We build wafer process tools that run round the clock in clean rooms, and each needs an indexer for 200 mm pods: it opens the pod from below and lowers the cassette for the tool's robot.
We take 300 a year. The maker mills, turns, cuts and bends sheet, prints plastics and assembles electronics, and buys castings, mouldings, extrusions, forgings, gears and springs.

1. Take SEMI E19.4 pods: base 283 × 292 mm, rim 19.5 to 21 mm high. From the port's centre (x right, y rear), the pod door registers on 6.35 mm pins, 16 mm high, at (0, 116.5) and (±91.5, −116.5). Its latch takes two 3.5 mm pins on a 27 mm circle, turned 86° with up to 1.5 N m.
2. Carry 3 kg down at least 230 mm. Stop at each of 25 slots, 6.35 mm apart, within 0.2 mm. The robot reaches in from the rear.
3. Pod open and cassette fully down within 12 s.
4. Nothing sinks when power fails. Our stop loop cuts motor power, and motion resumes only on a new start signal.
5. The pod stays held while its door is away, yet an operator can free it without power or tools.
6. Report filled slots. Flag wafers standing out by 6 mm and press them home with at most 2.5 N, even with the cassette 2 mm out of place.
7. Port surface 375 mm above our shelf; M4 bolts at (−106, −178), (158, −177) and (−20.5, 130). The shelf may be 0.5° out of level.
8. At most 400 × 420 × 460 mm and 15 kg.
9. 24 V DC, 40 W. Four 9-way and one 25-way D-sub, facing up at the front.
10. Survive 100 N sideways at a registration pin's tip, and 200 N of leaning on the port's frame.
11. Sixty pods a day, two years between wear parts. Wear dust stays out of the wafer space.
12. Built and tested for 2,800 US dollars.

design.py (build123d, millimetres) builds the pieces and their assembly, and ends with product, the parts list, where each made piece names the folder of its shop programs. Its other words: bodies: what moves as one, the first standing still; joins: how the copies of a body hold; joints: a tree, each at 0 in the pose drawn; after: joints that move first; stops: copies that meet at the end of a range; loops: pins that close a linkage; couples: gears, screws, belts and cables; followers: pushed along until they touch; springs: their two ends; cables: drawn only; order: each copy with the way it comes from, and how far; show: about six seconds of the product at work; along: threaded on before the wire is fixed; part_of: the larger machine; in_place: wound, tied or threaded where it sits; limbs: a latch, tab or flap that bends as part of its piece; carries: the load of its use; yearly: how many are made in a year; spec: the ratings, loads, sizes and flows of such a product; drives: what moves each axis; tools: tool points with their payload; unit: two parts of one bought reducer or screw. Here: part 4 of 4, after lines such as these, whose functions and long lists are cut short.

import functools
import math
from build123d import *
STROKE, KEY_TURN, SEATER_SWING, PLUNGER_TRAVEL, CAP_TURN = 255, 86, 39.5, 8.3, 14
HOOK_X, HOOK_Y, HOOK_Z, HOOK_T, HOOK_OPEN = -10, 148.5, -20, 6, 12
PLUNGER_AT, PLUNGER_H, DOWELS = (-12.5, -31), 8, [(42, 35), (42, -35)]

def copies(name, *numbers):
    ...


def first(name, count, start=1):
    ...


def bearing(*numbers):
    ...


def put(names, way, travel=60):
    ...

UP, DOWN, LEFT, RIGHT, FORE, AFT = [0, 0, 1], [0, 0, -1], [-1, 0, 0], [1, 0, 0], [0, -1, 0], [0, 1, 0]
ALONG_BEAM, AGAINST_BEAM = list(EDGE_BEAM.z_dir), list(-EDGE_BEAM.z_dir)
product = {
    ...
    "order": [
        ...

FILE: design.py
        {"group": "right top", "steps": [{"put": ["Right head-1"]}, put(bearing(9), DOWN), put("Bumper-6", DOWN), put(copies("Head dowel", 3, 4), UP)]},
        put("@left top", UP), put("@right top", UP), put(first("Head screw", 8), UP),
        {"group": "key motor", "steps": [{"put": ["Motor stand-1"]}, put(["Key motor-1", "Key motor shaft-1"], LEFT), put(first("Key motor screw", 2), RIGHT), put("Worm-1", RIGHT), put("Hub set screw-1", AFT, 8)]},
        {"group": "worm bearing", "steps": [{"put": ["Worm stand-1"]}, put(["Worm inner ring-1", "Worm outer ring-1"], RIGHT)]},
        {"group": "key", "steps": [{"put": ["Key wheel-1"]}, put(first("Latch pin", 2), UP)]},
        {"group": "latch", "steps": [
            {"put": ["Latch housing-1"]}, put(first("Proximity switch", 3, 4) + ["Door plug-1"], UP), put(first("Switch screw", 4, 4), UP),
            put("@key motor", UP), {"put": ["@worm bearing"], "path": [[11, 0, 0], [0, 0, 40]]}, put(first("Stand screw", 4), UP), put("Worm clip-1", UP, 30),
            {"put": ["@key"], "path": [[0, -3, 0], [0, 0, 50]]}, put("Key axle-1", UP), put("Axle screw-1", UP)]},
        {"group": "door", "steps": [
            {"put": ["Port door-1"]}, put(first("Registration pin", 3) + first("Door dowel", 2), UP), put("Plunger-1", DOWN), put("Plunger spring-1", DOWN), put("Plunger cup-1", DOWN),
            put(first("Slider", 2), DOWN), put(first("Slide bush", 4), DOWN), put(first("Slide screw", 4), DOWN),
            put("@latch", DOWN), put("Latch cover-1", DOWN), put(first("Housing screw", 4), DOWN), put(first("Cable clip", 2), DOWN), put(first("Clip screw", 2), DOWN)]},
        put("@door", UP), {"put": first("Bracket screw", 2), "path": [[0, 0, -40], [0, -300, 0]]},
        {"group": "seater", "steps": [{"put": ["Seater bracket-1"]}, put(["Seater motor-1", "Seater shaft-1"], UP), put(first("Seater motor screw", 2), DOWN), put("Stop pin-1", DOWN),
                                      put("Proximity switch-3", DOWN), put("Switch screw-3", DOWN)]},

        {"group": "seater arm", "steps": [{"put": ["Seater arm-1"]}, put("Seater finger-1", FORE), put(first("Finger screw", 2), FORE), put("Hub set screw-2", RIGHT, 8)]},
        {"group": "slot laser", "steps": [{"put": ["Laser holder-1"]}, put("Laser-1", AFT), put(first("Aim spring", 3), AFT), put("Laser mount-1", AFT), put(first("Aim screw", 3), AFT)]},
        {"group": "edge aim", "steps": [{"put": ["Laser holder-2"]}, put("Laser-2", ALONG_BEAM), put(first("Aim spring", 3, 4), AGAINST_BEAM), put("Laser plate-1", AGAINST_BEAM),
                                        put(first("Aim screw", 3, 4), AGAINST_BEAM)]},
        {"group": "edge laser", "steps": [{"put": ["Laser bracket-1"]}, put("@edge aim", AGAINST_BEAM), put(copies("Panel screw", 7, 8), AGAINST_BEAM)]},
        *({"group": f"receiver {k}", "steps": [{"put": [f"Optic mount-{k}"]}, put(f"Receiver-{k}", way)]} for k, way in ((1, AFT), (2, ALONG_BEAM))),
        {"group": "plate", "steps": [
            {"put": ["Port plate-1"]}, put("Plate board-1", DOWN), put(copies("Board screw", 9, 10), DOWN), put("@slot laser", DOWN), put("@receiver 1", DOWN), put("@receiver 2", DOWN),
            put(first("Optic screw", 6), DOWN), put(first("Cable clip", 3, 4), DOWN), put(first("Clip screw", 3, 4), DOWN),
            put("@edge laser", DOWN), put("Laser bracket screw-1", UP), put("Laser bracket bolt-1", DOWN), put("@seater", DOWN), put(first("Seater screw", 2), DOWN),
            put(["Front right cover-1", "Rear cover-1"], DOWN), put(first("Cover screw", 8, 5), DOWN)]},
        put("@plate", UP), put("Side strip-1", UP), put(first("Plate screw", 3) + first("Tie screw", 3), UP),
        {"put": copies("Bracket screw", 3, 4), "path": [[0, 0, -40], [0, -300, 0]]},  # the right bracket takes its place from its rod, now that the plate has set the frame
        *({"group": f"hook {k}", "steps": [{"put": [f"Hook fork-{k}"]}, put(f"Hook-{k}", UP), put(f"Hook pin-{k}", RIGHT, 40)]} for k in (1, 2)),
        {"put": ["@hook 1"], "from": DOWN, "travel": 70}, {"put": ["@hook 2"], "from": DOWN, "travel": 70}, put(first("Fork screw", 4), DOWN, 30), put("@seater arm", DOWN),
        {"group": "lamps", "steps": [{"put": ["Lamp board-1"]}, put([*first("Green lamp", 2), "Amber lamp-1"], UP)]},
        {"group": "cap", "steps": [{"put": ["Guide cap-1"]}, put(first("Cap lug", 2), DOWN), put("Cap pin-1", LEFT), put("Cap pin-2", RIGHT)]},
        {"group": "front guide", "steps": [{"put": ["Front guide-1"]}, put("@lamps", DOWN), put(first("Lamp screw", 2), DOWN), put("Cap spring-1", UP), put("@cap", UP),
                                           put(first("Cap screw", 2), DOWN), put("Hook spring-2", AFT, 30)]},
        {"group": "rear guide", "steps": [{"put": ["Rear guide-1"]}, put("Hook spring-1", FORE, 30)]},
        put("@front guide", FORE, 80), put("@rear guide", AFT, 80), put(first("Guide screw", 6), UP),
        put("Front left cover-1", DOWN), put(first("Cover screw", 4), DOWN),  # after the lamp board's two plugs have gone in through the hatch
        put("Column panel-1", LEFT), put(first("Panel screw", 6), LEFT),
        put(["Fan-1", "Impeller-1"], DOWN), put(first("Fan screw", 4), DOWN), put("Power socket-1", DOWN), put(first("Socket screw", 2), UP), put(first("Socket nut", 2), DOWN),
        {"group": "connectors", "steps": [{"put": ["Connector board-1"]}, put([*first("Serial plug", 4), "Parallel plug-1", "Fault lamp-1", *first("Status lamp", 2)], UP)]},
        put("@connectors", DOWN), put(copies("Board screw", 7, 8), DOWN), put(first("Ledge screw", 2), UP), put(first("Ledge nut", 2), DOWN),
        {"group": "controller", "steps": [{"put": ["Bottom cover-1"]}, put(first("Standoff", 6), DOWN), put(first("Cable clamp", 5), UP), put("Main board-1", UP), put(first("Board screw", 6), UP)]},
        put("@controller", DOWN), put(first("Bottom screw", 6), DOWN),
        # The cables are snapped into their clamps and plugged in through the service window; the deck then slides in between the columns and shuts it.
        {"put": ["Deck-1"], "path": [[0, 0, 15], [0, 320, 0]]}, put(first("Deck screw", 3) + first("Front deck screw", 2), UP, 30),
    ],
    "show": [
        {"move": {"plunger": -PLUNGER_H}, "seconds": 0.3},
        {"move": {"key": KEY_TURN}, "seconds": 0.8},
        {"move": {"lift": -110, "fan": 1440}, "seconds": 1.2},
        {"move": {"seater": SEATER_SWING}, "seconds": 0.5},
        {"move": {"seater": 0}, "seconds": 0.4},
        {"move": {"lift": -STROKE, "fan": 2880}, "seconds": 1.3},
        {"move": {"lift": 0, "fan": 4320}, "seconds": 1.6},
        {"move": {"key": 0}, "seconds": 0.7},
    ],
    "spec": {"grams": 12000, "size": [347, 375, 415], "volts": 24, "watts": 40,
             "work": [{"drive": "key", "by": "motor", "out": "rear hook", "travel": HOOK_OPEN, "rated": 1500}]},
}
